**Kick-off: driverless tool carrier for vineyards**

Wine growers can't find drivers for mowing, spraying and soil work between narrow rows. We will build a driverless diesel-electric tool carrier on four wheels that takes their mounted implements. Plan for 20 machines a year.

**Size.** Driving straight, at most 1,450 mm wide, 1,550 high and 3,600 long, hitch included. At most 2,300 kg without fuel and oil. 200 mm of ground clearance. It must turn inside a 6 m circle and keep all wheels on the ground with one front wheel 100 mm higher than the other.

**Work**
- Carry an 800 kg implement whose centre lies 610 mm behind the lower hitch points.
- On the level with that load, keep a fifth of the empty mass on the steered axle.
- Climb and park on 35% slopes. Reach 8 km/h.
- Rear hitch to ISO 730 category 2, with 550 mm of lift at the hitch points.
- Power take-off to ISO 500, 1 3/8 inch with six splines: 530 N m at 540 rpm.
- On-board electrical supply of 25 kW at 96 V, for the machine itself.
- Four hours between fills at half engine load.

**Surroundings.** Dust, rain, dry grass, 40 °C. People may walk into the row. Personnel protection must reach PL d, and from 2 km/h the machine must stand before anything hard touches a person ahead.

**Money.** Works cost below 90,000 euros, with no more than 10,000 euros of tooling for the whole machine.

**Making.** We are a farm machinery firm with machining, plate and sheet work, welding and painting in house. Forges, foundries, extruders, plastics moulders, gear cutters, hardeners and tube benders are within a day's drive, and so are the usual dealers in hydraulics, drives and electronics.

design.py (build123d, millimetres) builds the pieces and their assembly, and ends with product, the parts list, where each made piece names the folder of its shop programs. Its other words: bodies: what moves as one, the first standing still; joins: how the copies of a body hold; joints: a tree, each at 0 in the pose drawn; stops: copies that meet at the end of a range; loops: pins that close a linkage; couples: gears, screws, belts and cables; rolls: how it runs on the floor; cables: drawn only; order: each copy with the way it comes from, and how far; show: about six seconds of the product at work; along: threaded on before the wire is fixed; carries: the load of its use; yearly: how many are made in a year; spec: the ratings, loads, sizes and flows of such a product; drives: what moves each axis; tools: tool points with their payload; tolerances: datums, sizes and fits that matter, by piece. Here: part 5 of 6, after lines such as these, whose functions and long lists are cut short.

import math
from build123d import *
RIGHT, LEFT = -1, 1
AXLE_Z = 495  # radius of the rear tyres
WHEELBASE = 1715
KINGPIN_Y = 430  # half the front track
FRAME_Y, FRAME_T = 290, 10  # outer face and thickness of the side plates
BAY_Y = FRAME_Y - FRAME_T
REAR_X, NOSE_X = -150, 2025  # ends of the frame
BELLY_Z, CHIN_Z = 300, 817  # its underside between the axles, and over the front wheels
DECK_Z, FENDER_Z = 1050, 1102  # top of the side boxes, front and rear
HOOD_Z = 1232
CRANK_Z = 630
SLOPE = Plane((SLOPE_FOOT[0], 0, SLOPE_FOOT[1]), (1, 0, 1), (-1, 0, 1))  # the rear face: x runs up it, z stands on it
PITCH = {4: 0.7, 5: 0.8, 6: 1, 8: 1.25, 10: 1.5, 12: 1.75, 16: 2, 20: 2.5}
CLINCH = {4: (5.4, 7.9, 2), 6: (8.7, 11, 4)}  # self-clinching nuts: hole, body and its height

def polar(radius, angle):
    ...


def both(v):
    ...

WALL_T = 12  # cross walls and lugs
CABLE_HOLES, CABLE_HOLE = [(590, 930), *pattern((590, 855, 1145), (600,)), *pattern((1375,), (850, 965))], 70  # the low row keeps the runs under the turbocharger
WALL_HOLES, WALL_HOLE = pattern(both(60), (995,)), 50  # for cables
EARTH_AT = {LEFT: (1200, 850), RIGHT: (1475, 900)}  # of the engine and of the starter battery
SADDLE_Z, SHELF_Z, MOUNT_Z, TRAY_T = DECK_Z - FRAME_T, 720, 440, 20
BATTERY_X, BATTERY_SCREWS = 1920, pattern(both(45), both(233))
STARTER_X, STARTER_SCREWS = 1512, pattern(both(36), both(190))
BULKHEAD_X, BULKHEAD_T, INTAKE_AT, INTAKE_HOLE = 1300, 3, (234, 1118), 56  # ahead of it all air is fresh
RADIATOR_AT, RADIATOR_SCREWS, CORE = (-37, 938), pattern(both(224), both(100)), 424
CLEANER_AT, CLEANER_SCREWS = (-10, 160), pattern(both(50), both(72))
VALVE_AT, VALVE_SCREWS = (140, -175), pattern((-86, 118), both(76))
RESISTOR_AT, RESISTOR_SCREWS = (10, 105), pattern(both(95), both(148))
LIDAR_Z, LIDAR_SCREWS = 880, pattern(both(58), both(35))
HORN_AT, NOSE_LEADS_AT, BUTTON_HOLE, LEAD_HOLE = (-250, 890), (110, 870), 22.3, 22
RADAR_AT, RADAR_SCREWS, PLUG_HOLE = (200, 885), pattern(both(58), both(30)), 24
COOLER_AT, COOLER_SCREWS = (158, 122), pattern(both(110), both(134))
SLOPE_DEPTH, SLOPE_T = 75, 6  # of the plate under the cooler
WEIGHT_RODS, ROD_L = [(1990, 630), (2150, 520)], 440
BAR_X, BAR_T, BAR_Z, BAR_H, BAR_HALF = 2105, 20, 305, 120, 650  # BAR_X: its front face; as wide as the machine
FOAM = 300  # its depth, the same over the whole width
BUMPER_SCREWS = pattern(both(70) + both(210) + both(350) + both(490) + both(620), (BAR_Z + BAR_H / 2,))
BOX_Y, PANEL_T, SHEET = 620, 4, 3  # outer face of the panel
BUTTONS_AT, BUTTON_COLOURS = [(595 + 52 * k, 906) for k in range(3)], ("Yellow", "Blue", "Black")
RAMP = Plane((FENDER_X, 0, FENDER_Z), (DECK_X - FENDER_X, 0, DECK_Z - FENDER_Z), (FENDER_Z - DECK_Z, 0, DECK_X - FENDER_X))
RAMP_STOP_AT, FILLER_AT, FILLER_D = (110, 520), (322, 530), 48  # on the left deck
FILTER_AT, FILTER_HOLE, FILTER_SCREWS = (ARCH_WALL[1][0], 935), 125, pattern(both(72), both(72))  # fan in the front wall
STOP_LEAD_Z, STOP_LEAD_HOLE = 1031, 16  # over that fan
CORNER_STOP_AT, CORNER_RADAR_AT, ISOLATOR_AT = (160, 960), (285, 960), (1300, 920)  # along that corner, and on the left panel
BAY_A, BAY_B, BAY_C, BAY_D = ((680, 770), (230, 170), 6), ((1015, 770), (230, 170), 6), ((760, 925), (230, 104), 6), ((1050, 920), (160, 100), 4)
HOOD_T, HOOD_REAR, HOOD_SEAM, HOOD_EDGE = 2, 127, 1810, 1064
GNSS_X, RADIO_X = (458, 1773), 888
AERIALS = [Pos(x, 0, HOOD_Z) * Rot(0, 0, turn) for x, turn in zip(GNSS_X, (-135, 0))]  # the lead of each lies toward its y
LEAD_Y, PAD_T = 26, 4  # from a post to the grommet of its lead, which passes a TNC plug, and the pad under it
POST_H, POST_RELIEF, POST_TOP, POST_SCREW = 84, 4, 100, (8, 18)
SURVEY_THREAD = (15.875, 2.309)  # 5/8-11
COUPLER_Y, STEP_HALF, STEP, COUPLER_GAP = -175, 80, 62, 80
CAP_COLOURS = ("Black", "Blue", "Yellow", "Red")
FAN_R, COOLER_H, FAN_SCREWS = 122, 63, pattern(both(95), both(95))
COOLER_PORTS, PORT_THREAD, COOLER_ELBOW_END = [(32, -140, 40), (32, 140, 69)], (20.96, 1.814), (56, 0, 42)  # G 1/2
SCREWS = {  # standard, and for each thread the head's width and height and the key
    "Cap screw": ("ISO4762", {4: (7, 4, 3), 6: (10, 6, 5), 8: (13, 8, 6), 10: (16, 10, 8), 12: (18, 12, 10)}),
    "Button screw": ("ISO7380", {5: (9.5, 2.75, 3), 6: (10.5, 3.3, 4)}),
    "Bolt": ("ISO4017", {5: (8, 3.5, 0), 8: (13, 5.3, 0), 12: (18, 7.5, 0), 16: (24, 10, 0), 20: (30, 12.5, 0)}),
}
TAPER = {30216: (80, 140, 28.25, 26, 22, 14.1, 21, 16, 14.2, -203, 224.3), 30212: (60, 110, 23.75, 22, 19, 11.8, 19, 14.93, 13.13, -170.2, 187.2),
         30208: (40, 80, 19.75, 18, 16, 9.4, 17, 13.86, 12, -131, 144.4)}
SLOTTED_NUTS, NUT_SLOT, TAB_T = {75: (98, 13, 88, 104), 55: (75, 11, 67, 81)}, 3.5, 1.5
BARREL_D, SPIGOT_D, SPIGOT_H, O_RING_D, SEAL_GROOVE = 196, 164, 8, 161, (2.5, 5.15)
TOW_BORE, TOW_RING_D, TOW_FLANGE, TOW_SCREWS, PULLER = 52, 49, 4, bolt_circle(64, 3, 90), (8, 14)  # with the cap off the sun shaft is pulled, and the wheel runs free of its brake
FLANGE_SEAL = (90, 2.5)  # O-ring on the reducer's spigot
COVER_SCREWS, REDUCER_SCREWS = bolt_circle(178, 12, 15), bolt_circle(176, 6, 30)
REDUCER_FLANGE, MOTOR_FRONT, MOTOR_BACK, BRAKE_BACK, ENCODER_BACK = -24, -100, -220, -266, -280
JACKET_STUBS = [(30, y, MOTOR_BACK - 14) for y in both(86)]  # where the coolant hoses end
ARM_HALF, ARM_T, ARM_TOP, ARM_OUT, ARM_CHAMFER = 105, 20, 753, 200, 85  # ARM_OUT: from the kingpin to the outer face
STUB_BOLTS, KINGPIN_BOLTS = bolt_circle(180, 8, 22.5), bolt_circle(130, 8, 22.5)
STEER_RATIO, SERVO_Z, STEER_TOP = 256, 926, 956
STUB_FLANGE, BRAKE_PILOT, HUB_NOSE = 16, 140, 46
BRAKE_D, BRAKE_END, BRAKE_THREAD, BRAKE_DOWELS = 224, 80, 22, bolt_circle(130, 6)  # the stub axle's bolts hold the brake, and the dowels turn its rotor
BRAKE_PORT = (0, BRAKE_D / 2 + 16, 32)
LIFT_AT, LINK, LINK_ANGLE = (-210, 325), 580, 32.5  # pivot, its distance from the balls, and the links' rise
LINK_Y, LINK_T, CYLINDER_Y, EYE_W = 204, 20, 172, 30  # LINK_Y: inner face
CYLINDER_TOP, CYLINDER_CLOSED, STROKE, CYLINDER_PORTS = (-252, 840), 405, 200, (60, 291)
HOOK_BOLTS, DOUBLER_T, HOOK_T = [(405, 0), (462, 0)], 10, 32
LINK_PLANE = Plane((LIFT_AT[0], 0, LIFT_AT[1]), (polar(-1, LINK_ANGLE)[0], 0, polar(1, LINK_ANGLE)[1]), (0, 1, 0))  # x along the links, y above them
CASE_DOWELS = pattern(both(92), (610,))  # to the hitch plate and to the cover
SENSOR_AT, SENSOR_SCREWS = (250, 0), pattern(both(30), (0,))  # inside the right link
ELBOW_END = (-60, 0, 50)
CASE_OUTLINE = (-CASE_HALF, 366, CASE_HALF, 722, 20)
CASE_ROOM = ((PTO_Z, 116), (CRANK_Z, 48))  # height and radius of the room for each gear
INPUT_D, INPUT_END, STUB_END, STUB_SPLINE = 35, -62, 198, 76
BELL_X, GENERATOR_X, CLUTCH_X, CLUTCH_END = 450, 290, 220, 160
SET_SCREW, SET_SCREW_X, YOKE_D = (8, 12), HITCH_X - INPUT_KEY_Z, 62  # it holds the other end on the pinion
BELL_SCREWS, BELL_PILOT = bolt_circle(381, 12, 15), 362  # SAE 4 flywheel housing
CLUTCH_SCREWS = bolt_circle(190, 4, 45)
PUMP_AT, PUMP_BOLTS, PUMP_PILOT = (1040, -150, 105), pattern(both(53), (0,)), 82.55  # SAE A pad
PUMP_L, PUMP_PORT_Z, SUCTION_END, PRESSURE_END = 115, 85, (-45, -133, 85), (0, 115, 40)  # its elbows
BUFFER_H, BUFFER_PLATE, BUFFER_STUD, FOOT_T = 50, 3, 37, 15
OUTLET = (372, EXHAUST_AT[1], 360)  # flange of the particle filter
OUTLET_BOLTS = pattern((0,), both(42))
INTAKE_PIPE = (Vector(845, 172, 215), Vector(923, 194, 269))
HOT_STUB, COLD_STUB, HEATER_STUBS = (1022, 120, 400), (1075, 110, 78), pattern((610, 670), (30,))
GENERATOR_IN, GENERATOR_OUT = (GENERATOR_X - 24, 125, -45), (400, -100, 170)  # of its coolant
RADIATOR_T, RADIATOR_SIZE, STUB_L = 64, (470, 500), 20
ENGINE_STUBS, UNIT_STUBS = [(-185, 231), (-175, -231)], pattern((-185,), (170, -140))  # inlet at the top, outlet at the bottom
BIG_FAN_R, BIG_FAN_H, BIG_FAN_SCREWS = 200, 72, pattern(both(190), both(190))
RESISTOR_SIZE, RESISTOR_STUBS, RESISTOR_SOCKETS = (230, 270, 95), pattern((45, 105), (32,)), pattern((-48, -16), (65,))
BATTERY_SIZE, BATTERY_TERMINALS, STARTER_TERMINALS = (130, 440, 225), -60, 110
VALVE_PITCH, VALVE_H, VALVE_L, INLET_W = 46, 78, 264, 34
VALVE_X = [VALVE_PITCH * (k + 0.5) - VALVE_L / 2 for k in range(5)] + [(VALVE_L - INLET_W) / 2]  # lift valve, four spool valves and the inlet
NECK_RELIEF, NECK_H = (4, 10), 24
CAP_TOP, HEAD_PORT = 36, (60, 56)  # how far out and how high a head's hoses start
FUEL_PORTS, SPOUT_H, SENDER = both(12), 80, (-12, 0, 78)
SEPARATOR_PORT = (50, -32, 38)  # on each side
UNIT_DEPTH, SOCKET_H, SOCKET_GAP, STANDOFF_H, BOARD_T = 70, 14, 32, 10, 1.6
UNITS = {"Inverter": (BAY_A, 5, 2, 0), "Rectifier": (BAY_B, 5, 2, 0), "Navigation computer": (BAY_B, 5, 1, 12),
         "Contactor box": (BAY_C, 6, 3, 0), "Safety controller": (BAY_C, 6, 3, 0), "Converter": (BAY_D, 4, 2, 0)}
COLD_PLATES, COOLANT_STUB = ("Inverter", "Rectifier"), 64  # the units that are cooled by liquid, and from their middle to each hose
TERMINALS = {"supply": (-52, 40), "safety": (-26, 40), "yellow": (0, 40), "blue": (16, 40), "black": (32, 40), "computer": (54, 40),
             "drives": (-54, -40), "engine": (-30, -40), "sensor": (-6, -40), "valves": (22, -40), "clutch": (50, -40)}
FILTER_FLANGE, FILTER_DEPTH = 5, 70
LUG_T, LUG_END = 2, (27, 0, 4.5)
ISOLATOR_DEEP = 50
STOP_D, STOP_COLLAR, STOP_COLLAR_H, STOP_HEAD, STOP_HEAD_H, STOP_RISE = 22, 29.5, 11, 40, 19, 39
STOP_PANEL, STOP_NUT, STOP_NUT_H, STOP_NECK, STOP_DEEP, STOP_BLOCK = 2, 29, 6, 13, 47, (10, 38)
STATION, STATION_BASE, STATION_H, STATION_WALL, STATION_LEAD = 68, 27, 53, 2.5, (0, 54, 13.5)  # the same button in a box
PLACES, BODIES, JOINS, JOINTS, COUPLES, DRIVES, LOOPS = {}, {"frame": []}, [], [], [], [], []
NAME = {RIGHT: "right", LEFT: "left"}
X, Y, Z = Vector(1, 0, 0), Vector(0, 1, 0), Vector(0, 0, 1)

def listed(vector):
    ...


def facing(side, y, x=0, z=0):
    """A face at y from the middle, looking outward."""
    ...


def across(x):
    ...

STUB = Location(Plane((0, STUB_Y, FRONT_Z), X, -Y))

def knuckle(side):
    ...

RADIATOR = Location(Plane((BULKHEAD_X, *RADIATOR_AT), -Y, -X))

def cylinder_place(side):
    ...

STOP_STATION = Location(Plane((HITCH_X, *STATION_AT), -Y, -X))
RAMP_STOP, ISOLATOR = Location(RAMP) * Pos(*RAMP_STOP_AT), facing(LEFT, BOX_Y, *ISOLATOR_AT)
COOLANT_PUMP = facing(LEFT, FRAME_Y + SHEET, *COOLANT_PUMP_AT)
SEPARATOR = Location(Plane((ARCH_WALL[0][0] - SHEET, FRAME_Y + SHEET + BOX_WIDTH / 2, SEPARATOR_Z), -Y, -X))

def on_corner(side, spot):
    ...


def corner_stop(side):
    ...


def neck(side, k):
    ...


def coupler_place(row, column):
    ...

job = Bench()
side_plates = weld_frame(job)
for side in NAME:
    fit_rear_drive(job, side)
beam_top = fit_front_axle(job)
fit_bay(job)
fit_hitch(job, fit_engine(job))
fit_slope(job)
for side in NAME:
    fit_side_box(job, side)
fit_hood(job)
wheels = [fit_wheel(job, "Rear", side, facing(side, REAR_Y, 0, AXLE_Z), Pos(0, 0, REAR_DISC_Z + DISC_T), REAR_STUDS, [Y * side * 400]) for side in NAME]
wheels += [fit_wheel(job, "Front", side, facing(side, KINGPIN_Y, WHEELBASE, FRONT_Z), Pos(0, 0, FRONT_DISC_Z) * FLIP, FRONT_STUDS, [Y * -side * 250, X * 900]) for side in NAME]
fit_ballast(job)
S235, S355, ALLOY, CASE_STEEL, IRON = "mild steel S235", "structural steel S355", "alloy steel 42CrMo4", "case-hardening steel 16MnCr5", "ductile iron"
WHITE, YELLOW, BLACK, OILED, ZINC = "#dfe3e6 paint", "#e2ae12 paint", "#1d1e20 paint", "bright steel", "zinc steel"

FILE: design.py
MADE = [  # material, finish, pieces
    (S355, WHITE, ["Side plate", "Axle ring", "Rear wall", "Rear rib", "Cross wall", "Pivot boss", "Saddle", "Bridge rib", "Engine bracket", "Battery tray"]),
    (S235, WHITE, ["Belly plate", "Apron", "Bulkhead", "Nose plate", "Rear shelf", "Slope plate", "Slope rib", "Box panel right", "Box panel left", "Box inner wall", "Box rear wall",
                   "Box front wall", "Box floor", "Deck right", "Deck left", "Upper cover", "Lower cover", "Hatch", "Rear lid", "Front lid", "Coupler step", "Coupler stringer", "Coupler header"]),
    ("acrylic", "#c3cddd plastic", ["Window"]),
    ("steel DC01", YELLOW, ["Hood", "Hood nose", "Rain baffle"]),
    (S235, YELLOW, ["Post pad"]),
    (S355, YELLOW, ["Beam plate", "Beam web", "Pivot tube", "Kingpin housing", "Steering arm", "Arm doubler"]),
    (ALLOY, YELLOW, ["Kingpin"]),
    (S235, BLACK, ["Vent rail right", "Vent rail left", "Tank shell", "Tank top", "Filler neck", "Drain boss", "Hub cap", "PTO shield", "Shield foot", "Exhaust pipe", "Exhaust flange",
                   "Exhaust baffle", "Hook strap", "Link cheek", "Front weight"]),
    ("stainless steel 304", "stainless steel", ["Heat shield"]),
    (S355, BLACK, ["Hitch plate", "Cylinder lug", "Top link plate", "Pivot lug", "Lower link", "Link brace", "Hook plate", "Cross tube", "Link ear", "Pin boss",
                   "Ballast flange", "Ballast spine", "Bumper bar"]),
    (IRON, BLACK, ["Rear hub", "Front hub"]),
    ("steel C45", BLACK, ["Hub cover", "Tow cap"]),
    (ALLOY, BLACK, ["Spindle", "Ring gear", "Stub axle"]),
    (ALLOY, OILED, ["Carrier", "PTO shaft"]),
    (S355, OILED, ["Carrier plate"]),
    ("steel C45", OILED, ["Spindle spacer", "Kingpin spacer", "Stub spacer"]),
    (ALLOY, ZINC, ["Top pin", "Rod pin"]),
    (S235, ZINC, ["Shaft cap"]),
    (CASE_STEEL, OILED, ["Sun shaft", "Planet", "Planet pin", "PTO pinion", "PTO wheel"]),
    ("hardened shaft steel", OILED, ["Axle shaft", "Lift shaft"]),
    ("phosphor bronze", "bronze", ["Pivot bush", "Thrust button"]),
    ("aluminium 6061-T6", BLACK, ["PTO case", "PTO cover", "Antenna post"]),
    ("FR4", "green", ["Controller board"]),
]


def thread(d, start, end, male=False, pitch=None):
    start, end = [(0, 0, p) if isinstance(p, (int, float)) else p for p in (start, end)]
    return {"male": male, "d": d, "pitch": pitch or PITCH[d], "from": list(start), "to": list(end)}


def bought(name, material, finish, grams, *threads, **more):
    return {"bought": name, "material": material, "finish": finish, "grams": grams, **({"threads": list(threads)} if threads else {}), **more}


TRACTION = "liquid-cooled traction motor 96 V 10 kW 60 N m with planetary reducer 18:1, spring brake 80 N m 24 V, sine-cosine encoder, IP67"
SERVO = "servo gearmotor 96 V 750 W 2.4 N m with CAN drive and brake, right-angle planetary reducer 256:1, absolute encoder, IP67"
DIESEL, GENERATOR = "diesel engine, 3 cylinders, 1.9 l, 37 kW, with particle filter, insulating jackets on filter and turbocharger, and a stop input", "liquid-cooled generator 96 V 25 kW, through shaft, SAE 4, with feet"
BIG_FAN, LINCH = "brushless fan motor 96 V 900 W with 400 mm suction impeller and shroud, CAN", "linch pin 6 x 42, shaft up to 28, DIN 11023"
KEY_SWITCH = "battery isolator 24 V 250 A with a key that comes out and a fused 25 A outlet, M22 neck, IP67"
CLUTCH, FAN, RAM = "wet multi-plate clutch 250 N m with 24 V valve and a spring brake on its output", "brushless fan motor 24 V 90 W with 225 mm impeller and guard", "hydraulic cylinder 50/30 x 200, eye ends for 25 mm pins, 180 bar"
NEEDLE_BEARING, BUFFER = "drawn cup needle bearing HK2520, 25 x 32 x 20", "rubber buffer mount 75 x 50 M12, two studs 37 mm"
BUTTON, STOP = "panel push button 22 mm, momentary, 24 V", "emergency stop button 22 mm, 40 mm head, twist release, 2 NC, sealed contacts"
STOP_BOX = "emergency stop station 68 x 68, 40 mm head, 2 NC, with cable gland, IP65"
FRONT_BRAKE = "sealed spring-applied multi-disc brake 1200 N m, released by oil at 20 bar or by two screws"
WHEELS = {"Rear": ("wheel W10 x 20 with tyre 320/70 R20", 38000, 28000), "Front": ("wheel W7 x 13 with lug tyre 690 x 230", 15000, 12000)}
NECK_THREAD = thread(60, 12, NECK_H, pitch=2)
ALUMINIUM, GREY = "aluminium", "#4a4d52 paint"
BOUGHT = {
    **{f"{end} tyre": bought(name, "rubber", "#2b2b2d rubber", tyre_grams) for end, (name, tyre_grams, rim_grams) in WHEELS.items()},
    **{f"{end} rim": bought(name, "steel", "#b9c0c8 paint", rim_grams) for end, (name, tyre_grams, rim_grams) in WHEELS.items()},
    **{f"Bearing {part} {size}": bought(f"taper roller bearing {size}, {TAPER[size][0]} x {TAPER[size][1]} x {TAPER[size][2]}", "bearing steel 100Cr6", "ground steel", grams)
       for size, masses in ((30216, (528, 1072)), (30212, (290, 590)), (30208, (139, 281))) for part, grams in zip(("cup", "cone"), masses)},
    "Traction reducer": bought(TRACTION, "cast iron", GREY, 9500, *[thread(10, (x, y, -FRAME_T), (x, y, REDUCER_FLANGE)) for x, y in REDUCER_SCREWS]),
    "Traction reducer output": bought(TRACTION, "steel", OILED, 3600),
    "Traction motor stator": bought(TRACTION, ALUMINIUM, ALUMINIUM, 14000),
    "Traction motor rotor": bought(TRACTION, "steel", "copper", 8500),
    "Traction brake": bought(TRACTION, "steel", BLACK, 5000),
    "Traction encoder": bought(TRACTION, ALUMINIUM, "blue plastic", 120),
    "Steering reducer": bought(SERVO, "cast iron", GREY, 7000),
    "Steering reducer output": bought(SERVO, "steel", OILED, 3000),
    "Steering motor stator": bought(SERVO, ALUMINIUM, BLACK, 3200),
    "Steering motor rotor": bought(SERVO, "steel", "copper", 1300),
    "Steering encoder": bought(SERVO, ALUMINIUM, "blue plastic", 150),
    "Front brake": bought(FRONT_BRAKE, "steel", BLACK, 8500, *[thread(12, (x, y, STUB_FLANGE), (x, y, STUB_FLANGE + BRAKE_THREAD)) for x, y in STUB_BOLTS]),
    "Front brake rotor": bought(FRONT_BRAKE, "steel", OILED, 3500),
    "Engine": bought(DIESEL, "cast iron", GREY, 195000, *[thread(10, (BELL_X, y, z), (BELL_X + 24, y, z)) for y, z in BELL_SCREWS],
                     *[thread(10, (PUMP_AT[0], PUMP_AT[1] + y, PUMP_AT[2]), (PUMP_AT[0] - 24, PUMP_AT[1] + y, PUMP_AT[2])) for y, z in PUMP_BOLTS],
                     *[thread(8, (OUTLET[0], OUTLET[1], OUTLET[2] + z), (OUTLET[0] + 14, OUTLET[1], OUTLET[2] + z)) for y, z in OUTLET_BOLTS]),
    "Crankshaft": bought(DIESEL, "steel", OILED, 42000),
    "Generator stator": bought(GENERATOR, ALUMINIUM, ALUMINIUM, 45000, *[thread(8, (GENERATOR_X, y, z), (GENERATOR_X + 18, y, z)) for y, z in CLUTCH_SCREWS]),
    "Generator rotor": bought(GENERATOR, "steel", "copper", 26000),
    "Clutch housing": bought(CLUTCH, "cast iron", GREY, 5000),
    "Clutch drum": bought(CLUTCH, "steel", OILED, 5500),
    "Drive shaft": bought("drive shaft with two flexible joints and a sliding spline, 250 N m, 345 long", "steel", BLACK, 5000,
                          thread(SET_SCREW[0], (SET_SCREW_X, YOKE_D / 2, 0), (SET_SCREW_X, INPUT_D / 2, 0))),
    "Set screw M8x12": {"bought": "ISO4026 M8x12"},
    "Buffer plate": bought(BUFFER, ZINC, ZINC, 134, thread(12, 0, -BUFFER_STUD, True)),
    "Buffer rubber": bought(BUFFER, "rubber, 55 shore a", "black rubber", 218),
    "Buffer top": bought(BUFFER, ZINC, ZINC, 134, thread(12, BUFFER_H, BUFFER_H + BUFFER_STUD, True)),
    "Exhaust wrap": bought("exhaust wrap, glass cloth tape 50 x 2, 550 C", "glass cloth", "#c9c2b0 plastic", 350),
    "Gear pump": bought("gear pump 19 cm3, 210 bar, SAE A", ALUMINIUM, ALUMINIUM, 3500),
    "Valve block": bought("valve block 24 V: proportional lift valve with load-holding valve, 30 bar relief on lowering and a float valve that opens both its ports to tank, four CAN spool valves, "
                          "180 bar relief, 20 bar pilot outlet, and a brake valve that vents when it has no current", "cast iron", GREY, 18000),
    "Radiator": bought("radiator 470 x 500 x 64 with header tank and a second, cooler circuit of 5 kW", ALUMINIUM, ALUMINIUM, 13000, *[thread(8, (x, y, 0), (x, y, 14)) for x, y in RADIATOR_SCREWS],
                       *[thread(6, (x, y, RADIATOR_T), (x, y, RADIATOR_T - 14)) for x, y in BIG_FAN_SCREWS]),
    "Radiator shroud": bought(BIG_FAN, "PA6-GF30", "#303134 plastic", 3600),
    "Radiator impeller": bought(BIG_FAN, "PA6-GF30", "black plastic", 900),
    "Coolant pump": bought("brushless coolant pump 24 V 120 W, 15 l/min at 1.5 bar, IP67", "PPS-GF40", "black plastic", 1000),
    "Brake resistor": bought("liquid-cooled brake resistor 15 kW with its own chopper for 96 V and thermal cut-out, IP67", ALUMINIUM, ALUMINIUM, 14000),
    "Oil cooler": bought("oil cooler 280 x 246", ALUMINIUM, BLACK, 5000, *[thread(6, (x, y, COOLER_H), (x, y, COOLER_H - 14)) for x, y in FAN_SCREWS],
                         *[thread(PORT_THREAD[0], (x, y, z), (x, y, z - 15), pitch=PORT_THREAD[1]) for x, y, z in COOLER_PORTS]),
    "Cooler elbow": bought("swivel hose elbow G 1/2 with ferrule", "steel", ZINC, 240, thread(PORT_THREAD[0], 0, -12, True, PORT_THREAD[1])),
    "Fan shroud": bought(FAN, "PA6-GF30", "#303134 plastic", 1100),
    "Fan impeller": bought(FAN, "PA6-GF30", "black plastic", 350),
    "Air cleaner": bought("dry air cleaner with bracket", "PP", "black plastic", 2200),
    "Buffer battery": bought("lithium iron phosphate battery 96 V 30 Ah, 150 A and 240 A for 10 s, with fuse, its own contactor, battery manager, protection, thermistor and sealed plugs, IP67", "steel", "black paint", 30000),
    "Starter battery": bought("starter battery 24 V 30 Ah, sealed lead, with terminal fuses of 200 and 50 A", "PP", "black plastic", 16000),
    "Oil cap": bought("tank cap M60 x 2 with seal, breather and dipstick", "PA6", "black plastic", 90, NECK_THREAD),
    "Oil head": bought("tank head M60 x 2 with seal, suction strainer and return filter, 50 l/min", ALUMINIUM, ALUMINIUM, 1300, NECK_THREAD),
    "Fuel head": bought("tank head M60 x 2 with seal, suction and return pipes and a level sender 24 V, CAN, diesel", "PA6", "black plastic", 320, NECK_THREAD),
    "Water separator": bought("diesel filter and water separator 60 l/h with clear bowl and drain tap", ALUMINIUM, ALUMINIUM, 700),
    "Fuel spout": bought("tank spout M60 x 2 with seal, for a 38 mm hose, diesel", "PA6", "black plastic", 90, NECK_THREAD),
    "Deck filler": bought("flush deck filler M48 x 1.5 with vented cap, for a 38 mm hose, diesel", "stainless steel 316", "stainless steel", 380, thread(FILLER_D, 0, -25, True, 1.5)),
    "Filler nut": bought("deck filler nut M48 x 1.5", "brass", "nickel", 70, thread(FILLER_D, 0, 8, pitch=1.5)),
    "Filter fan": bought("filter fan 24 V 20 W, 180 m3/h, 125 mm cut-out, IP55", "ABS", "black plastic", 650),  # its rotor isn't drawn
    "Earth lug": bought("tube cable lug 25 mm2, M8", "copper", "tin", 7),
    "Inverter": bought("liquid-cooled traction inverter 96 V, 300 A a phase, 175 A from the bus, CAN, with safe torque off, IP67", ALUMINIUM, ALUMINIUM, 4200),
    "Rectifier": bought("liquid-cooled active rectifier 96 V 260 A, CAN, IP67", ALUMINIUM, ALUMINIUM, 4500),
    "Contactor box": bought("fuse and contactor box 96 V 500 A with two main contactors in series, mirror contacts, precharge and insulation monitor, 24 V coils, IP67", "PA6-GF30 V0", "black plastic", 3100),
    "Converter": bought("converter 96 V to 24 V 40 A with five fused outputs, CAN, IP67", ALUMINIUM, ALUMINIUM, 1300),
    "Navigation computer": bought("navigation computer 24 V 40 W with dual RTK receiver, inertial unit and radio", ALUMINIUM, BLACK, 2800),
    "Safety controller": bought("two-channel safety controller 24 V, PL d, with outputs for safe torque off and for three brakes of 2 A, and a receiver for the radio stop and hold-to-run switch", "PC V0", "yellow plastic", 900),
    "Lidar": bought("lidar, 16 lines, 24 V 10 W, with bracket", ALUMINIUM, BLACK, 1100),
    "Safety radar": bought("safety radar 24 V 3 W for people outdoors, 9 m, 110 degrees, PL d, IP67", "PBT-GF30", "black plastic", 450),
    "Bumper": bought(f"foam safety bumper {2 * BAR_HALF} wide, {FOAM} deep and {BAR_H} high on an aluminium rail, 200 of travel, two channels, PL d, 24 V", "foam", "black rubber", 10000,
                     *[thread(6, (0, y, z), (12, y, z)) for y, z in BUMPER_SCREWS]),
    "Warning horn": bought("warning sounder with flashing light 24 V 3 W, 100 dB, M22 neck, IP66", "PC", "orange plastic", 90, thread(22, 0, -16, True, 1.5)),
    "Isolator": bought(KEY_SWITCH, "PA6-GF30", "black plastic", 320, thread(22, 0, 12, True, 1.5)),
    "Isolator key": bought(KEY_SWITCH, "PA6-GF30", "red plastic", 20),
    "Angle sensor": bought("inclinometer 24 V, CAN", "PA6", "black plastic", 80),
    "Satellite antenna": bought("multi-band GNSS survey antenna, 5/8-11 mount", "ASA", "white plastic", 330, thread(SURVEY_THREAD[0], 0, 18, pitch=SURVEY_THREAD[1])),
    "Radio antenna": bought("LTE and radio dome antenna, M22 stud", "ASA", "#33363d plastic", 700, thread(22, 0, -16, True, 1.5)),
    **{f"{colour} button": bought(f"{BUTTON}, {colour.lower()}", "PA6", f"{colour.lower()} plastic", 35, thread(22, 0, -16, True, 1.5)) for colour in BUTTON_COLOURS},
    "Stop body": bought(STOP, "PA6", "black plastic", 14, thread(STOP_D, -STOP_NECK, -0.5, True, 1.5)),
    "Stop head": bought(STOP, "PA6", "red plastic", 14),
    "Stop nut": bought(STOP, "PA6", "grey plastic", 4, thread(STOP_D, -STOP_PANEL - STOP_NUT_H, -STOP_PANEL, pitch=1.5)),
    "Stop contacts": bought(STOP, "PA6", "grey plastic", 28),
    "Stop station base": bought(STOP_BOX, "ABS", "grey plastic", 80),
    "Stop station lid": bought(STOP_BOX, "ABS", "yellow plastic", 54),
    "Stop station head": bought(STOP_BOX, "PA6", "red plastic", 14),
    "Panel nut": bought("panel nut M22 x 1.5", "brass", "nickel", 8, thread(22, 0, 5, pitch=1.5)),
    "Standoff": bought("male-female hexagon standoff M4 x 10 + 8, 7 across flats, brass", "brass", "nickel", 4, thread(4, -1.05, -8, True), thread(4, STANDOFF_H, 2)),
    **{piece: bought(f"rubber grommet for a {hole} mm hole, {panel} mm panel", "rubber", "black rubber", grams)
       for piece, hole, panel, grams in (("Grommet", CABLE_HOLE, SHEET, 8), ("Wall grommet", WALL_HOLE, WALL_T, 10), ("Lead grommet", LEAD_HOLE, HOOD_T, 2),
                                         ("Intake grommet", INTAKE_HOLE, BULKHEAD_T, 6), ("Nose grommet", LEAD_HOLE, 4, 2), ("Apron grommet", LEAD_HOLE, 5, 2),
                                         ("Stop grommet", STOP_LEAD_HOLE, SHEET, 1))},
    "Cylinder barrel": bought(RAM, "steel", BLACK, 3833, *[thread(16.7, (x, 0, 40), (x, 0, 28), pitch=1.337) for x in CYLINDER_PORTS]),
    "Cylinder rod": bought(RAM, "steel", "chrome", 2712),
    "Hose elbow": bought("swivel hose elbow G 3/8 with ferrule", "steel", ZINC, 190, thread(16.7, 0, -10, True, 1.337)),
    "Quick hook": bought("lower link quick hook, category 2, with latch", "steel", BLACK, 4200),
    "Spring pin": bought("slotted spring pin ISO 8752 6 x 40, heavy duty, 26.04 kN", "spring steel", "blackened steel", 5),
    "Linch pin": bought(LINCH, "mild steel", ZINC, 14),
    "Linch ring": bought(LINCH, "spring steel", ZINC, 10),
    "Coupler": bought("push-pull hydraulic coupler ISO 7241-A 12.5, bulkhead M22 x 1.5", "steel", ZINC, 380, thread(22, 0, -28, True, 1.5)),
    "Coupler nut": bought("bulkhead nut M22 x 1.5", "steel", ZINC, 25, thread(22, 0, 8, pitch=1.5)),
    **{f"{colour} cap": bought(f"dust plug for a 12.5 coupler, {colour.lower()}", "TPE", f"{colour.lower()} plastic", 22) for colour in CAP_COLOURS},
    "Window sleeve": bought("flanged spacer sleeve 6.4 x 8 x 3, flange 12 x 1", "steel", ZINC, 1),
    "Spacer": bought("spacer sleeve 5.3 x 10 x 10", "steel", "blackened steel", 4),
    "Needle bearing cup": bought(NEEDLE_BEARING, "steel", OILED, 18),
    "Needle bearing cage": bought(NEEDLE_BEARING, "steel", OILED, 15),
    "Thrust washer": bought("thrust washer 25 x 38 x 1.5", "bronze", "bronze", 8),
    "Carrier circlip": bought("shaft circlip DIN 471 62 x 2, groove 59 x 2.15", "spring steel", "blackened steel", 14, flexible=True),
    "Spindle nut": bought("slotted nut DIN 981 KM15, M75 x 2", "steel", OILED, 270, thread(75, 0, SLOTTED_NUTS[75][1], pitch=2)),
    "Spindle washer": bought("tab washer DIN 5406 MB15", "steel", OILED, 36),
    "Kingpin nut": bought("slotted nut DIN 981 KM11, M55 x 2", "steel", OILED, 160, thread(55, 0, SLOTTED_NUTS[55][1], pitch=2)),
    "Kingpin washer": bought("tab washer DIN 5406 MB11", "steel", OILED, 22),
    "Hub seal": bought("rotary shaft seal 110 x 140 x 12, nbr", "rubber", "black rubber", 150),
    "Kingpin seal": bought("rotary shaft seal 90 x 110 x 12, type A, nbr", "rubber", "black rubber", 83),
    "PTO seal": bought("rotary shaft seal 35 x 52 x 7, type A, fkm", "rubber FKM", "black rubber", 18),
    "Hub ring seal": {"bought": f"ORING {O_RING_D}x2", "material": "rubber NBR", "finish": "black rubber"},
    "Tow cap seal": {"bought": f"ORING {TOW_RING_D}x2", "material": "rubber NBR", "finish": "black rubber"},
    "Flange seal": {"bought": "ORING {}x{}".format(*FLANGE_SEAL), "material": "rubber NBR", "finish": "black rubber"},
    "Case seal": bought("O-ring 290 x 4, fkm", "rubber FKM", "black rubber", 21),
    "Sealing ring": bought("flat sealing ring DIN 7603 16 x 20 x 1.5, copper, for M16", "copper, annealed", "copper", 1.4),
    "Shim": bought("shim ring 71 x 79.8 x 0.5, steel, chosen at fitting", "steel", OILED, 5),
    "Grease nipple": bought("grease nipple M6, DIN 71412 A, straight", ZINC, ZINC, 3, thread(6, 0, -5.5, True)),
    "Oil plug": bought("magnetic screw plug DIN908 M16x1.5", "steel", "blackened steel", 22, thread(16, 0, -12, True, 1.5)),
    "Breather": bought("gearbox breather M16 x 1.5 with filter", "steel", "blackened steel", 40, thread(16, 0, -12, True, 1.5)),
    "Wheel key": bought("parallel key DIN6885 A 14 x 9 x 40, steel C45", "steel C45", OILED, 37),
    "Input key": bought("parallel key DIN6885 A 10 x 8 x 32, steel C45", "steel C45", OILED, 19),
    "Dowel": {"bought": "ISO2338 10x30"},
    "Ring dowel": {"bought": "ISO2338 8x20"},
    "Carrier dowel": {"bought": "ISO2338 8x20"},
    "Brake dowel": bought("hardened dowel pin ISO 8734 8 m6 x 30, 60 HRC", "bearing steel 100Cr6", "ground steel", 12),
    "Hitch dowel": {"bought": "ISO2338 10x24"},
    "Weight rod": {"bought": f"ROD M20x{ROD_L}", "finish": ZINC},
    "Weight nut": {"bought": "ISO7040 M20"},
    **{f"Clinch nut M{d}": {"bought": f"CLINCH M{d}"} for d in CLINCH},
    "Clinch stud": {"bought": "STUD M6x16"},
    "Tank nut": {"bought": "ISO7040 M6"},
    "Wheel stud": bought("knurled wheel stud M16 x 50, class 10.9", "steel", "blackened steel", 105, thread(16, 30, 0, True)),
    "Wheel nut": bought("flange nut M16, smooth, class 10, DIN 6923", "steel", "blackened steel", 52, thread(16, 0, 16)),
    "Box bolt": bought("serrated hex flange bolt M10 x 16, class 10.9, zinc plated", "steel", ZINC, 25, thread(10, 0, -16, True)),
    "Engine nut": {"bought": "ISO7040 M12"},
    **{piece: {"bought": f"{standard} {piece.split()[-1]}", "finish": "blackened steel" if piece in ("Cap screw M8x110", "Button screw M5x12") else ZINC}
       for piece in PLACES for kind, (standard, _) in SCREWS.items() if piece.startswith(f"{kind} M")},
}

RUBBER, POWER, SIGNAL, RED, HOSE = "black rubber", "orange plastic", "black plastic", "red plastic", "#3a3c40 rubber"
CABLES = []


def cable(d, finish, start, end, leads, *corners, bend=3.1, tied=()):
    """From one port, (point, way out) or (point, way out, body), to another: straight out of each by its lead, then by corners bent to so many diameters.
    tied: the corners before those, which move with the first port's body."""
    body = start[2] if len(start) > 2 else "frame"
    stops = [*[(body, point) for point in (start[0], start[0] + start[1] * leads[0], *tied)], *[("frame", Vector(corner)) for corner in corners],
             ("frame", end[0] + end[1] * leads[1]), ("frame", end[0])]
    stops = [stop for k, stop in enumerate(stops) if k == 0 or (stop[1] - stops[k - 1][1]).length > 0.01]
    ways = [(b[1] - a[1]).normalized() for a, b in zip(stops, stops[1:])]
    through = [[body, listed(start[0]), listed(ways[0])]]
    for (body, corner), before, after in zip(stops[1:], ways, ways[1:]):
        leg = max(1, bend * d * math.tan(math.radians(before.get_angle(after)) / 2))
        through += [[body, listed(corner + way * reach), listed(way)] for way, reach in ((before, -leg), (after, leg))]
    CABLES.append({"d": d, "finish": finish, "through": through + [["frame", listed(end[0]), listed(ways[-1])]]})


def port(place, at=(0, 0, 0), way=Z):
    point = (place * Pos(at)).position
    return point, (place * Pos(at) * Pos(way)).position - point


def socket(side, unit, column, row=0):
    (x, z), columns, rows = UNITS[unit][0][0], *UNITS[unit][1:3]
    return Vector(x + SOCKET_GAP * (column - (columns - 1) / 2), side * (FRAME_Y + SHEET + UNIT_DEPTH + SOCKET_H), z + SOCKET_GAP * (row - (rows - 1) / 2)), Y * side


def terminal(name):
    return port(facing(RIGHT, FRAME_Y + SHEET + STANDOFF_H + BOARD_T, *BAY_D[0]), (*TERMINALS[name], 0))


def motor_port(side, k):
    """Three power cores, brake and encoder."""
    spot = [*[(90, SOCKET_GAP * n, MOTOR_BACK - 14) for n in (-1, 0, 1)], (74, 0, BRAKE_BACK + 8), (29, 0, ENCODER_BACK + 7)][k]
    return port(facing(side, FRAME_Y, 0, AXLE_Z), spot, X)


def servo_port(side):
    return Vector(WHEELBASE, side * (KINGPIN_Y - 324), SERVO_Z + 15), Y * -side, "axle"


def button_port(side, k):
    return port(facing(side, BOX_Y + SHEET, *BUTTONS_AT[k]), (0, 0, -36), -Z)


def stop_port(face, end=1):
    return port(face, (end * STOP_BLOCK[0] / 2, end * STOP_BLOCK[1] / 2, 8 - STOP_DEEP), Y * end)


def safety_port(column, row):
    return socket(RIGHT, "Safety controller", column, row)


def jacket_port(side, k):
    return port(facing(side, FRAME_Y, 0, AXLE_Z), JACKET_STUBS[k], X)


def separator_port(way):
    """Its outlet, 1, lies inboard."""
    return port(SEPARATOR, (way * SEPARATOR_PORT[0], *SEPARATOR_PORT[1:]), X * way)


def brake_hose(side, end, leads, *corners):
    """Up the inside of the steering arm's front edge, and from its tail in a loop that is long enough for full lock and swing."""
    edge, face, ceiling = ARM_HALF - 4, ARM_OUT - ARM_T - 6, ARM_TOP - ARM_T - 6
    arm = [(edge, face - 24, 575), (edge, face, ARM_TOP - ARM_CHAMFER - 11), (edge, ARM_OUT - ARM_CHAMFER - 11, ceiling), (edge, -60, ceiling), (40, -120, ceiling)]
    start = *port(knuckle(side) * STUB, BRAKE_PORT, Y), f"steer {NAME[side]}"
    cable(8, RUBBER, start, end, leads, *corners, bend=6, tied=[Vector(WHEELBASE + x, side * (KINGPIN_Y + y), z) for x, y, z in arm])


def filter_port(side):
    return Vector(FILTER_AT[0] - FILTER_DEPTH, side * (FRAME_Y + 112), FILTER_AT[1] + 52), -X


def earth_port(side):
    x, z = EARTH_AT[side]
    return Vector(x - LUG_END[0], side * (BAY_Y - LUG_END[2]), z), -X


def cold_plate(side, unit, way):
    x, z = UNITS[unit][0][0]
    return Vector(x, side * (FRAME_Y + SHEET + UNIT_DEPTH + SOCKET_H), z + way * COOLANT_STUB), Y * side


def isolator_port(k):
    """From the battery, to the starter, and the fused outlet."""
    return port(ISOLATOR, (*polar(18, 120 * k), -ISOLATOR_DEEP), -Z)


def battery_port(y):
    return Vector(BATTERY_X + BATTERY_SIZE[0] / 2 - 50, BATTERY_TERMINALS + y, CHIN_Z + TRAY_T + BATTERY_SIZE[2] + 13), -X


def resistor_port(spot):
    return port(Pos(*RESISTOR_AT, SHELF_Z), (RESISTOR_SIZE[0] / 2 + 14, *spot), X)


def starter_port(y):
    return Vector(STARTER_X + 10, STARTER_TERMINALS + y, CHIN_Z + 153), -X


def valve_port(section, y):
    return Vector(VALVE_AT[0] + VALVE_X[section], VALVE_AT[1] + y, SHELF_Z + VALVE_H), Z


def inlet_port(y, down):
    return valve_port(5, y)[0] + (INLET_W / 2, 0, -down), X


def solenoid_port(section):
    return Vector(VALVE_AT[0] + VALVE_X[section], VALVE_AT[1] - 77, SHELF_Z + 55), Z


def ram_port(side, k):
    return *port(cylinder_place(side) * Pos(CYLINDER_PORTS[k], 0, 40), ELBOW_END, Vector(-1, 0, 0.16 + 0.12 * k).normalized()), f"cylinder {NAME[side]}"


def coupler_port(row, column):
    return port(coupler_place(row, column), (0, 0, -28), -Z)


def cooler_port(k):
    return port(Location(SLOPE) * Pos(*COOLER_AT, -SLOPE_DEPTH), Vector(COOLER_PORTS[k]) + COOLER_ELBOW_END, X)


def head_port(side, way, y=0):
    return neck(side, 1) + X * way * HEAD_PORT[0] + Vector(0, y, HEAD_PORT[1]), X * way


def pump_port(end, way):
    return port(Location(Plane(Vector(PUMP_AT) + Z * CRANK_Z, Y, X)), end, way)


def on_engine(x, y, z, way):
    return Vector(x, y, CRANK_Z + z), way


def radiator_port(spot, side):
    """A stub on the engine's side, 1, or through the bulkhead, -1."""
    return port(RADIATOR, (*spot, RADIATOR_T * (side > 0) + side * STUB_L), Z * side)

# Rails
#   96 V, 410 A and 500 A for 10 s: 260 A from generator and rectifier, the rest from the 30 Ah battery; fuses, precharge and two main contactors in
#         series in the contactor box; single cores of 50 mm2, each in its own socket; not earthed, but watched by the insulation monitor
#   24 V, 40 A: converter and starter battery, with the minus pole on the frame; the isolator cuts starter and board, and with the board all else;
#         the board takes 20 A and has a fuse for each outlet
#   5 V, 0.5 A: regulator on the controller board
# Loads
#   traction motors, 2 x 300 A a phase at peak: one inverter each, which takes 175 A at most from the bus, so that torque falls as speed rises;
#         three cores of 35 mm2; its encoder input, a 7 mm cable
#   rear spring brakes, 24 V 2 A each, and the valve that releases the front brakes, 1.2 A: two-channel outputs of the safety controller
#   brake resistor, 15 kW: fused outlet of the contactor box; its chopper takes what the battery refuses downhill, and the engine's coolant carries it off
#   steering servos with drive, brake and encoder, 2 x 20 A peak, and radiator fan, 10 A: fused outlets and CAN of the contactor box, hybrid cables
#   converter, 10 A: the same; all 96 V loads at their peak take 410 A
#   oil cooler's fan, 24 V 4 A, which blows inward, two filter fans, 1 A each, coolant pump, 5 A, and fuel sender, with CAN: fused outputs of the converter
#   starter: isolator
#   raise, lower and float valves and PTO clutch, 24 V 1.2 A each: high-side outputs of the board, read back;  engine and link angle sensor: its CAN plugs
#   spool valves of the couplers: CAN and a switched output of the safety controller;  sounder, before the robot moves off: another of its outputs
#   three push buttons on the right: inputs of the board;  three on the left: inputs of the rectifier and the contactor box
#   lidar, two satellite antennas and the radio antenna: navigation computer, which the board feeds;  the radio's second lead: safety controller
#   four stop buttons (the two on the left in series), radio stop, bumper and three radars: safety controller
# Stopping
#   The safety controller has its own cable to each inverter's safe torque off, to each brake and to the two contactors, whose mirror contacts it reads.
#   It also drops the board's enable, so that the valves rest and the PTO is braked, and the engine's stop input. All four brakes close without current,
#   and hold the robot on its rated slope of 35 %, either way round, where the tyres grip with 0.35 or more (damp grass).
#   The radars see 9 m over the front half circle, both wheel tracks with it; with anything in its path they allow 2 km/h from 2 m, and stop it at 0.5 m.
#   Nothing looks backward past an implement, so the robot reverses only while someone who watches it holds the radio's hold-to-run switch.
# The thin cables hold both leads; the ties that hold the runs every 200 are left out
# Cables and hoses for oil and fuel keep 100 from the exhaust or lie behind a shield

# 96 V
cable(13, POWER, on_engine(324, 36, 180, Y), socket(LEFT, "Rectifier", 0), (34, 50), (481, 267, 701), (825, 267, 605), (924, 427, 696))
cable(13, POWER, on_engine(356, 36, 180, Y), socket(LEFT, "Rectifier", 1), (11, 39),
      (405, 154, 784), (466, 201, 736), (565, 233, 647), (599, 241, 644), (844, 259, 632), (860, 300, 620), (943, 420, 699))
cable(13, POWER, on_engine(388, 36, 180, Y), socket(LEFT, "Rectifier", 2), (38, 69), (454, 160, 787), (837, 257, 599), (889, 374, 623))
cable(13, POWER, battery_port(-32), socket(LEFT, "Contactor box", 4, 2), (32, 54), (1572, 97, 1059), (1455, 203, 956), (1369, 322, 976), (1051, 404, 1041))
cable(13, POWER, battery_port(0), socket(LEFT, "Contactor box", 5, 2), (21, 61), (1606, 94, 1063), (1331, 321, 975))
cable(13, POWER, socket(LEFT, "Rectifier", 0, 1), socket(LEFT, "Contactor box", 4), (105, 37))
cable(13, POWER, socket(LEFT, "Rectifier", 1, 1), socket(LEFT, "Contactor box", 5), (91, 40))
cable(13, POWER, socket(LEFT, "Inverter", 0, 1), socket(LEFT, "Contactor box", 0), (52, 49))
cable(13, POWER, socket(LEFT, "Inverter", 1, 1), socket(LEFT, "Contactor box", 1), (36, 47), (660, 431, 823))
cable(13, POWER, socket(LEFT, "Contactor box", 4, 1), socket(RIGHT, "Inverter", 0, 1), (34, 73),
      (796, 432, 890), (744, 444, 810), (755, 405, 716), (615, 311, 593), (597, 258, 583), (580, 231, 555), (535, 160, 513), (535, 46, 415), (535, -124, 483), (534, -235, 550), (602, -338, 659), (559, -411, 685))
cable(13, POWER, socket(LEFT, "Contactor box", 5, 1), socket(RIGHT, "Inverter", 1, 1), (56, 40),
      (899, 421, 866), (833, 322, 638), (858, 143, 374), (854, -145, 377), (847, -283, 579), (707, -439, 759))
cable(13, POWER, resistor_port(RESISTOR_SOCKETS[0]), socket(LEFT, "Contactor box", 2), (50, 54),
      (337, 164, 766), (385, 220, 728), (505, 227, 645), (550, 220, 605), (602, 301, 611), (697, 411, 700), (718, 444, 747), (736, 424, 818))
cable(13, POWER, resistor_port(RESISTOR_SOCKETS[1]), socket(LEFT, "Contactor box", 3), (74, 64), (261, 161, 775), (566, 274, 595), (683, 448, 732))
cable(10, POWER, socket(LEFT, "Converter", 0), socket(LEFT, "Contactor box", 3, 1), (39, 38), (848, 444, 921))
cable(10, POWER, port(RADIATOR, (0, -75, RADIATOR_T + 64), -Y), socket(LEFT, "Contactor box", 2, 1), (26, 51), (1169, 97, 763), (1005, 196, 649), (866, 284, 578), (884, 310, 639))
cable(12, POWER, motor_port(RIGHT, 0), socket(RIGHT, "Inverter", 0), (15, 10),
      (321, -230, 534), (521, -261, 529), (716, -252, 582), (866, -272, 601), (838, -316, 639), (795, -326, 659), (658, -409, 681), (628, -455, 725))
cable(12, POWER, motor_port(RIGHT, 1), socket(RIGHT, "Inverter", 1), (13, 29),
      (380, -236, 546), (536, -261, 550), (570, -268, 573), (572, -295, 591), (557, -348, 608), (600, -386, 623), (631, -422, 704))
cable(12, POWER, motor_port(RIGHT, 2), socket(RIGHT, "Inverter", 2), (12, 20), (385, -223, 559), (505, -252, 587), (590, -269, 610), (610, -294, 598), (633, -350, 599), (681, -466, 659))
cable(12, POWER, motor_port(LEFT, 0), socket(LEFT, "Inverter", 0), (12, 33), (382, 221, 552), (559, 252, 543), (609, 266, 582), (583, 330, 575), (594, 420, 697))
cable(12, POWER, motor_port(LEFT, 1), socket(LEFT, "Inverter", 1), (18, 71), (239, 161, 550), (470, 224, 583), (564, 246, 593), (588, 297, 597), (605, 375, 654))
cable(12, POWER, motor_port(LEFT, 2), socket(LEFT, "Inverter", 2), (14, 22), (316, 195, 535), (561, 231, 529), (866, 253, 566), (837, 333, 616), (748, 441, 742))
cable(12, POWER, servo_port(RIGHT), socket(LEFT, "Contactor box", 2, 2), (44, 34), (1587, -50, 1002), (1537, 143, 1011), (1392, 280, 869), (1348, 339, 848), (867, 463, 919))
cable(12, POWER, servo_port(LEFT), socket(LEFT, "Contactor box", 3, 2), (51, 53), (1587, 71, 999), (1519, 136, 994), (1355, 303, 858), (1114, 371, 857))

# 24 V and earth
cable(12, RED, starter_port(-24), isolator_port(0), (42, 24), (1373, 292, 966))
cable(12, RED, isolator_port(1), on_engine(720, -160, -60, X), (10, 10), (1393, 288, 851), (1381, -285, 839), (1357, -305, 826), (1087, -313, 663), (889, -313, 600), (819, -205, 568))  # round by the right box, away from the fuel and the crank pulley
cable(7, RED, isolator_port(2), terminal("supply"), (10, 38),
      (1358, 303, 964), (1314, 214, 962), (1309, -210, 966), (1352, -282, 967), (1350, -312, 953), (1254, -300, 936), (1046, -323, 938))
cable(10, RED, starter_port(24), socket(LEFT, "Converter", 3), (40, 51), (1348, 347, 930))
cable(9, SIGNAL, starter_port(0), earth_port(RIGHT), (14, 39), (1460, 96, 987))
cable(9, SIGNAL, on_engine(1020, 150, 120, Y), earth_port(LEFT), (26, 13), (1132, 264, 850))
cable(6, SIGNAL, port(Location(SLOPE), (COOLER_AT[0] - FAN_R, COOLER_AT[1], 0), -X), socket(LEFT, "Converter", 0, 1), (24, 14),
      (-66, 138, 927), (403, 233, 721), (608, 271, 622), (614, 309, 602), (840, 329, 714), (964, 419, 870))
cable(5, SIGNAL, filter_port(LEFT), socket(LEFT, "Converter", 2, 1), (32, 32))
cable(5, SIGNAL, filter_port(RIGHT), socket(LEFT, "Converter", 3, 1), (21, 31), (1357, -291, 954), (1306, -18, 957), (1364, 293, 942), (1330, 346, 919))
cable(5, SIGNAL, port(COOLANT_PUMP, (0, -28, 30), -Y), socket(LEFT, "Converter", 2), (17, 25), (1147, 381, 864))
cable(5, SIGNAL, (neck(LEFT, 1) + SENDER, Z), socket(LEFT, "Converter", 1, 1), (10, 15), (1039, 398, 853), (1041, 395, 908))

# Signals
cable(7, SIGNAL, motor_port(RIGHT, 4), socket(RIGHT, "Inverter", 4), (10, 10), (87, -19, 490), (374, -136, 432), (702, -219, 524), (852, -266, 593), (860, -304, 616), (756, -421, 730))
cable(7, SIGNAL, motor_port(LEFT, 4), socket(LEFT, "Inverter", 4), (12, 50),
      (80, 15, 514), (167, 72, 541), (288, 181, 594), (527, 241, 635), (591, 271, 621), (604, 308, 627), (625, 327, 651), (720, 404, 700))
cable(7, SIGNAL, terminal("drives"), socket(RIGHT, "Inverter", 3, 1), (21, 26), (798, -414, 834))
cable(7, SIGNAL, socket(RIGHT, "Inverter", 4, 1), socket(LEFT, "Inverter", 3, 1), (38, 34),
      (790, -371, 684), (849, -271, 585), (837, -206, 478), (843, -138, 370), (845, 148, 381), (844, 191, 473), (861, 264, 557), (809, 370, 633))
cable(7, SIGNAL, socket(LEFT, "Inverter", 4, 1), socket(LEFT, "Rectifier", 4), (45, 36))
cable(7, SIGNAL, socket(LEFT, "Rectifier", 2, 1), socket(LEFT, "Contactor box", 1, 1), (27, 23), (833, 448, 915))
cable(7, SIGNAL, socket(LEFT, "Rectifier", 3), socket(LEFT, "Converter", 1), (36, 32))
cable(7, SIGNAL, battery_port(32), socket(LEFT, "Contactor box", 1, 2), (28, 37),
      (1823, 34, 1066), (1605, 131, 1061), (1486, 194, 1008), (1365, 260, 993), (1342, 308, 963), (922, 303, 989), (808, 380, 992))
cable(7, SIGNAL, terminal("computer"), socket(RIGHT, "Navigation computer", 4), (35, 39))
cable(7, SIGNAL, on_engine(930, -130, 160, -Y), terminal("engine"), (18, 22), (853, -269, 629), (860, -307, 612), (912, -311, 859), (993, -336, 892))
cable(5, SIGNAL, on_engine(250, 0, 110, Z), terminal("clutch"), (16, 23), (364, -203, 851), (673, -330, 989), (868, -299, 989))
cable(7, SIGNAL, solenoid_port(0), terminal("valves"), (19, 10), (555, -275, 919), (674, -384, 909), (865, -383, 901), (1042, -345, 883))
cable(5, SIGNAL, (*port(Location(LINK_PLANE), (SENSOR_AT[0] - 20, 8, 10 - LINK_Y), Vector(-6, 1, 0).normalized()), "lift"), terminal("sensor"), (170, 10),
      (-215, -205, 430), (-195, -215, 490), (-275, -218, 545), (-180, -215, 610), (-179, -214, 905), (566, -268, 951), (608, -305, 906), (782, -468, 796), (913, -402, 844))  # with a loop for the lift's whole stroke
cable(5, SIGNAL, button_port(RIGHT, 0), terminal("yellow"), (13, 29), (694, -486, 910), (751, -439, 912), (921, -381, 936))
cable(5, SIGNAL, button_port(RIGHT, 1), terminal("blue"), (15, 19), (1005, -391, 934))
cable(5, SIGNAL, button_port(RIGHT, 2), terminal("black"), (15, 25))
cable(5, SIGNAL, button_port(LEFT, 0), socket(LEFT, "Rectifier", 3, 1), (16, 28), (875, 443, 831))
cable(5, SIGNAL, button_port(LEFT, 1), socket(LEFT, "Rectifier", 4, 1), (14, 49), (737, 505, 889))
cable(5, SIGNAL, button_port(LEFT, 2), socket(LEFT, "Contactor box", 0, 1), (7, 7))
cable(7, SIGNAL, port(across(NOSE_X), (0, LIDAR_Z, 0), -Z), socket(RIGHT, "Navigation computer", 3), (29, 52), (1992, -232, 985), (1818, -232, 1062), (1570, -211, 1057))
# The satellite antennas' leads unplug above the hood and pass its grommets; the radio's has slack for the hood to be lifted
cable(5, SIGNAL, port(AERIALS[0], (0, LEAD_Y, POST_H - 6), -Z), socket(RIGHT, "Navigation computer", 0), (82, 17), (609, -285, 946), (630, -317, 922), (672, -388, 875))
cable(5, SIGNAL, port(AERIALS[1], (0, LEAD_Y, POST_H - 6), -Z), socket(RIGHT, "Navigation computer", 2), (93, 26), (1346, -303, 859))
cable(5, SIGNAL, (Vector(RADIO_X + 4, 0, HOOD_Z - 16), -Z), socket(RIGHT, "Navigation computer", 1), (16, 21),
      (892, -150, 1191), (1120, -150, 1191), (1120, -230, 1191), (1145, -275, 643), (1138, -291, 619), (1061, -369, 684))

# Safety
cable(9, SIGNAL, terminal("safety"), safety_port(5, 0), (15, 29), (959, -406, 974))
cable(7, SIGNAL, socket(LEFT, "Contactor box", 0, 2), safety_port(4, 0), (21, 10),
      (821, 414, 1001), (1333, 312, 957), (1359, 292, 955), (1348, -249, 929), (1374, -305, 974), (1272, -308, 947), (986, -379, 886), (850, -429, 891))
cable(5, SIGNAL, socket(RIGHT, "Inverter", 3), safety_port(2, 0), (16, 15), (739, -398, 836))
cable(5, SIGNAL, socket(LEFT, "Inverter", 3), safety_port(3, 0), (18, 10), (989, 381, 848), (1197, 361, 842), (1354, 298, 835), (1371, -297, 872), (793, -398, 884))
cable(7, SIGNAL, motor_port(RIGHT, 3), safety_port(1, 2), (18, 25), (397, -255, 778), (596, -279, 913), (676, -398, 938))
cable(7, SIGNAL, motor_port(LEFT, 3), safety_port(2, 2), (13, 28), (334, -219, 743), (559, -262, 910), (663, -391, 967))
cable(5, SIGNAL, inlet_port(50, 15), safety_port(0, 1), (10, 11), (552, -233, 917), (596, -282, 937), (661, -401, 905))
cable(7, SIGNAL, solenoid_port(4), safety_port(0, 0), (17, 16), (567, -276, 911), (649, -406, 897))
cable(5, SIGNAL, on_engine(895, -130, 160, -Y), safety_port(0, 2), (15, 45), (593, -289, 926), (626, -349, 933))
cable(4, SIGNAL, stop_port(corner_stop(LEFT)), stop_port(RAMP_STOP, -1), (17, 13), (1837, 425, 993), (1774, 449, 1020), (1490, 458, 1031), (1415, 458, 1031), (863, 476, 1042))
cable(4, SIGNAL, stop_port(RAMP_STOP), safety_port(1, 0), (18, 10), (1381, 317, 947), (1350, 51, 961), (1363, -300, 989), (804, -407, 970), (730, -401, 911))
cable(4, SIGNAL, stop_port(corner_stop(RIGHT)), safety_port(5, 2), (10, 16), (1730, -483, 1031), (1490, -458, 1031), (1415, -458, 1031), (1369, -452, 1014), (1039, -424, 986))
cable(5, SIGNAL, port(STOP_STATION, STATION_LEAD, Y), safety_port(1, 1), (10, 10), (-172, -249, 895), (-56, -236, 923), (584, -278, 950), (596, -326, 930), (682, -405, 923))
cable(5, SIGNAL, (Vector(RADIO_X - 4, 0, HOOD_Z - 16), -Z), safety_port(2, 1), (15, 13),
      (884, -160, 1182), (1108, -160, 1182), (1108, -240, 1182), (1138, -276, 633), (1128, -295, 616), (1017, -372, 678), (813, -415, 859))
cable(5, SIGNAL, port(across(NOSE_X), (*HORN_AT, -24), -Z), safety_port(3, 1), (10, 18), (1789, -242, 1095), (1462, -244, 1024), (1366, -298, 975), (1184, -318, 1006), (816, -392, 944))
cable(5, SIGNAL, port(across(NOSE_X), (*RADAR_AT, 0), -Z), safety_port(5, 1), (16, 18), (1988, 90, 1078), (1635, -108, 1084), (1354, -298, 843), (913, -388, 888))
cable(5, SIGNAL, port(on_corner(RIGHT, CORNER_RADAR_AT), way=-Z), safety_port(4, 2), (10, 15), (1790, -425, 1000), (1490, -452, 1031), (1415, -452, 1031), (963, -410, 981))
cable(5, SIGNAL, port(on_corner(LEFT, CORNER_RADAR_AT), way=-Z), safety_port(3, 2), (10, 14),
      (1790, 410, 1000), (1490, 452, 1031), (1415, 452, 1031), (1394, 293, 983), (1353, -298, 972), (918, -419, 955))
cable(5, SIGNAL, (Vector(BAR_X + 15, 215, BAR_Z + BAR_H), Z), safety_port(4, 1), (10, 12),
      (2070, 197, 795), (2060, 150, 808), (2037, 115, 863), (2006, 102, 879), (1988, 26, 1086), (1730, -88, 1080), (1584, -155, 1051), (1399, -281, 865), (1343, -310, 866), (886, -378, 929), (824, -395, 929))

# Oil: tank, pump, valve block; from there cylinders, couplers, clutch and front brakes; cooler, filter, tank
# Pressure hoses are SAE 100R17, 210 bar: 12.5 bore and a least radius of 90 for pump and couplers, 6.3 bore and 50 for the cylinders
cable(32, RUBBER, pump_port(SUCTION_END, -X), head_port(RIGHT, 1), (37, 136))
cable(20, RUBBER, pump_port(PRESSURE_END, -Z), inlet_port(-35, 30), (385, 104), bend=6.5)
for row in range(4):
    for column in both(1):
        start, end = coupler_port(row, column), valve_port(4 - row, column * COUPLER_GAP / 2)
        cable(20, RUBBER, start, end, (end[0].X - start[0].X, start[0].Z - end[0].Z), bend=4.5)
cable(20, HOSE, cooler_port(0), valve_port(5, 40), (47, 24), (141, -62, 1193))
cable(20, HOSE, cooler_port(1), head_port(RIGHT, -1), (47, 6), (170, 128, 1170), (210, 49, 1127), (411, -190, 875), (542, -252, 670), (576, -271, 620), (795, -512, 599))
cable(10, RUBBER, on_engine(241, -20, 96, -Y), valve_port(5, 0), (54, 74), (266, -97, 849), bend=4)
cable(10, RUBBER, on_engine(259, -20, 96, -Y), valve_port(5, -40), (46, 79), (278, -120, 839), bend=4)
cable(13, RUBBER, ram_port(RIGHT, 0), valve_port(0, -48), (84, 78), (-201, -174, 914), (-44, -203, 909), bend=5)
cable(13, RUBBER, ram_port(RIGHT, 1), valve_port(0, -16), (243, 96), (-244, -140, 915), bend=5)
cable(13, RUBBER, ram_port(LEFT, 0), valve_port(0, 48), (54, 92), (-197, 140, 936), (-38, 28, 900), bend=5)
cable(13, RUBBER, ram_port(LEFT, 1), valve_port(0, 16), (209, 103), (-160, 104, 942), (-50, 58, 917), bend=5)
brake_hose(RIGHT, inlet_port(0, 45), (25, 11),
           (1840, -125, 740), (1835, -25, 745), (1490, -12, 800), (1306, -4, 590), (1222, -4, 674), (892, -275, 530), (724, -266, 581), (466, -214, 684))
brake_hose(LEFT, inlet_port(25, 30), (25, 18), (1840, 125, 740), (1835, 25, 745), (1490, 12, 800), (1306, 4, 590), (1222, 4, 674), (1173, -52, 683), (937, -225, 587), (442, -215, 672))

# Fuel and air
cable(46, RUBBER, (neck(LEFT, 0) + Z * SPOUT_H, Z), port(Location(RAMP), (*FILLER_AT, -SPOUT_H), -Z), (7, 14))
cable(10, RUBBER, head_port(LEFT, 1, FUEL_PORTS[1]), separator_port(-1), (10, 31))
cable(10, RUBBER, separator_port(1), on_engine(960, 130, 8, Y), (11, 16), (1124, 285, 586))
cable(10, RUBBER, on_engine(960, 130, 36, Y), head_port(LEFT, 1, FUEL_PORTS[0]), (32, 24), (1056, 241, 654), (1133, 286, 609))
cable(50, RUBBER, (Vector(WHEELBASE + CLEANER_AT[0] - 145, CLEANER_AT[1], DECK_Z + 68), -X), (INTAKE_PIPE[1] + Z * CRANK_Z, (INTAKE_PIPE[1] - INTAKE_PIPE[0]).normalized()), (72, 215),
      (1356, 234, 1118), (1230, 234, 1118))

# Coolant: the engine's circuit, with the brake resistor on its heater stubs, and the cooler circuit of rectifier, inverters,
# traction motors and generator, whose 4.4 kW warm it by 5 K
cable(32, RUBBER, on_engine(*HOT_STUB, Z), radiator_port(ENGINE_STUBS[0], 1), (98, 35))
cable(32, RUBBER, on_engine(*COLD_STUB, X), radiator_port(ENGINE_STUBS[1], 1), (43, 43))
cable(25, RUBBER, on_engine(HEATER_STUBS[0][0], 150, HEATER_STUBS[0][1], Y), resistor_port(RESISTOR_STUBS[0]), (129, 154))
cable(25, RUBBER, on_engine(HEATER_STUBS[1][0], 150, HEATER_STUBS[1][1], Y), resistor_port(RESISTOR_STUBS[1]), (87, 24), (428, 265, 750))
cable(16, RUBBER, radiator_port(UNIT_STUBS[1], -1), port(COOLANT_PUMP, (0, 0, 104)), (67, 83), (1357, 423, 861))
cable(16, RUBBER, port(COOLANT_PUMP, (-50, 0, 72), -X), cold_plate(LEFT, "Rectifier", -1), (42, 83), (1079, 429, 757))
cable(16, RUBBER, cold_plate(LEFT, "Rectifier", 1), cold_plate(LEFT, "Inverter", -1), (97, 53), (764, 479, 716))
cable(16, RUBBER, cold_plate(LEFT, "Inverter", 1), cold_plate(RIGHT, "Inverter", -1), (28, 54),
      (687, 457, 809), (621, 448, 711), (563, 354, 561), (582, 280, 590), (536, 200, 525), (536, 48, 396), (525, -203, 500), (590, -269, 578), (625, -450, 597))
cable(16, RUBBER, cold_plate(RIGHT, "Inverter", 1), jacket_port(RIGHT, 1), (35, 19), (571, -485, 684), (580, -325, 614), (597, -261, 585), (518, -239, 590), (291, -182, 579))
cable(16, RUBBER, jacket_port(RIGHT, 0), jacket_port(LEFT, 1), (53, 49))
cable(16, RUBBER, jacket_port(LEFT, 0), on_engine(*GENERATOR_IN, -X), (10, 9))
cable(16, RUBBER, on_engine(*GENERATOR_OUT, Z), radiator_port(UNIT_STUBS[0], -1), (51, 82), (578, -190, 850), (1154, -277, 558), (1183, -323, 642), (1371, -339, 949))


def dowelled(joint, seats, holes):
    """A half of the PTO box: its dowel holes are reamed in the set-up that bores its bearing seats, and are gauged from those."""
    return {"general": "ISO 2768-mK", "datums": [[0, CASE_OUTLINE[3] - 5, joint], *[[0, z, seats] for z, radius in CASE_ROOM]],
            "features": [{"at": [x, y, holes], "size": "H7", "position": 0.025} for x, y in CASE_DOWELS]}


ball = LINK_PLANE.from_local_coords((LINK, 0))
hook_y = LINK_Y + LINK_T + DOUBLER_T + HOOK_T / 2
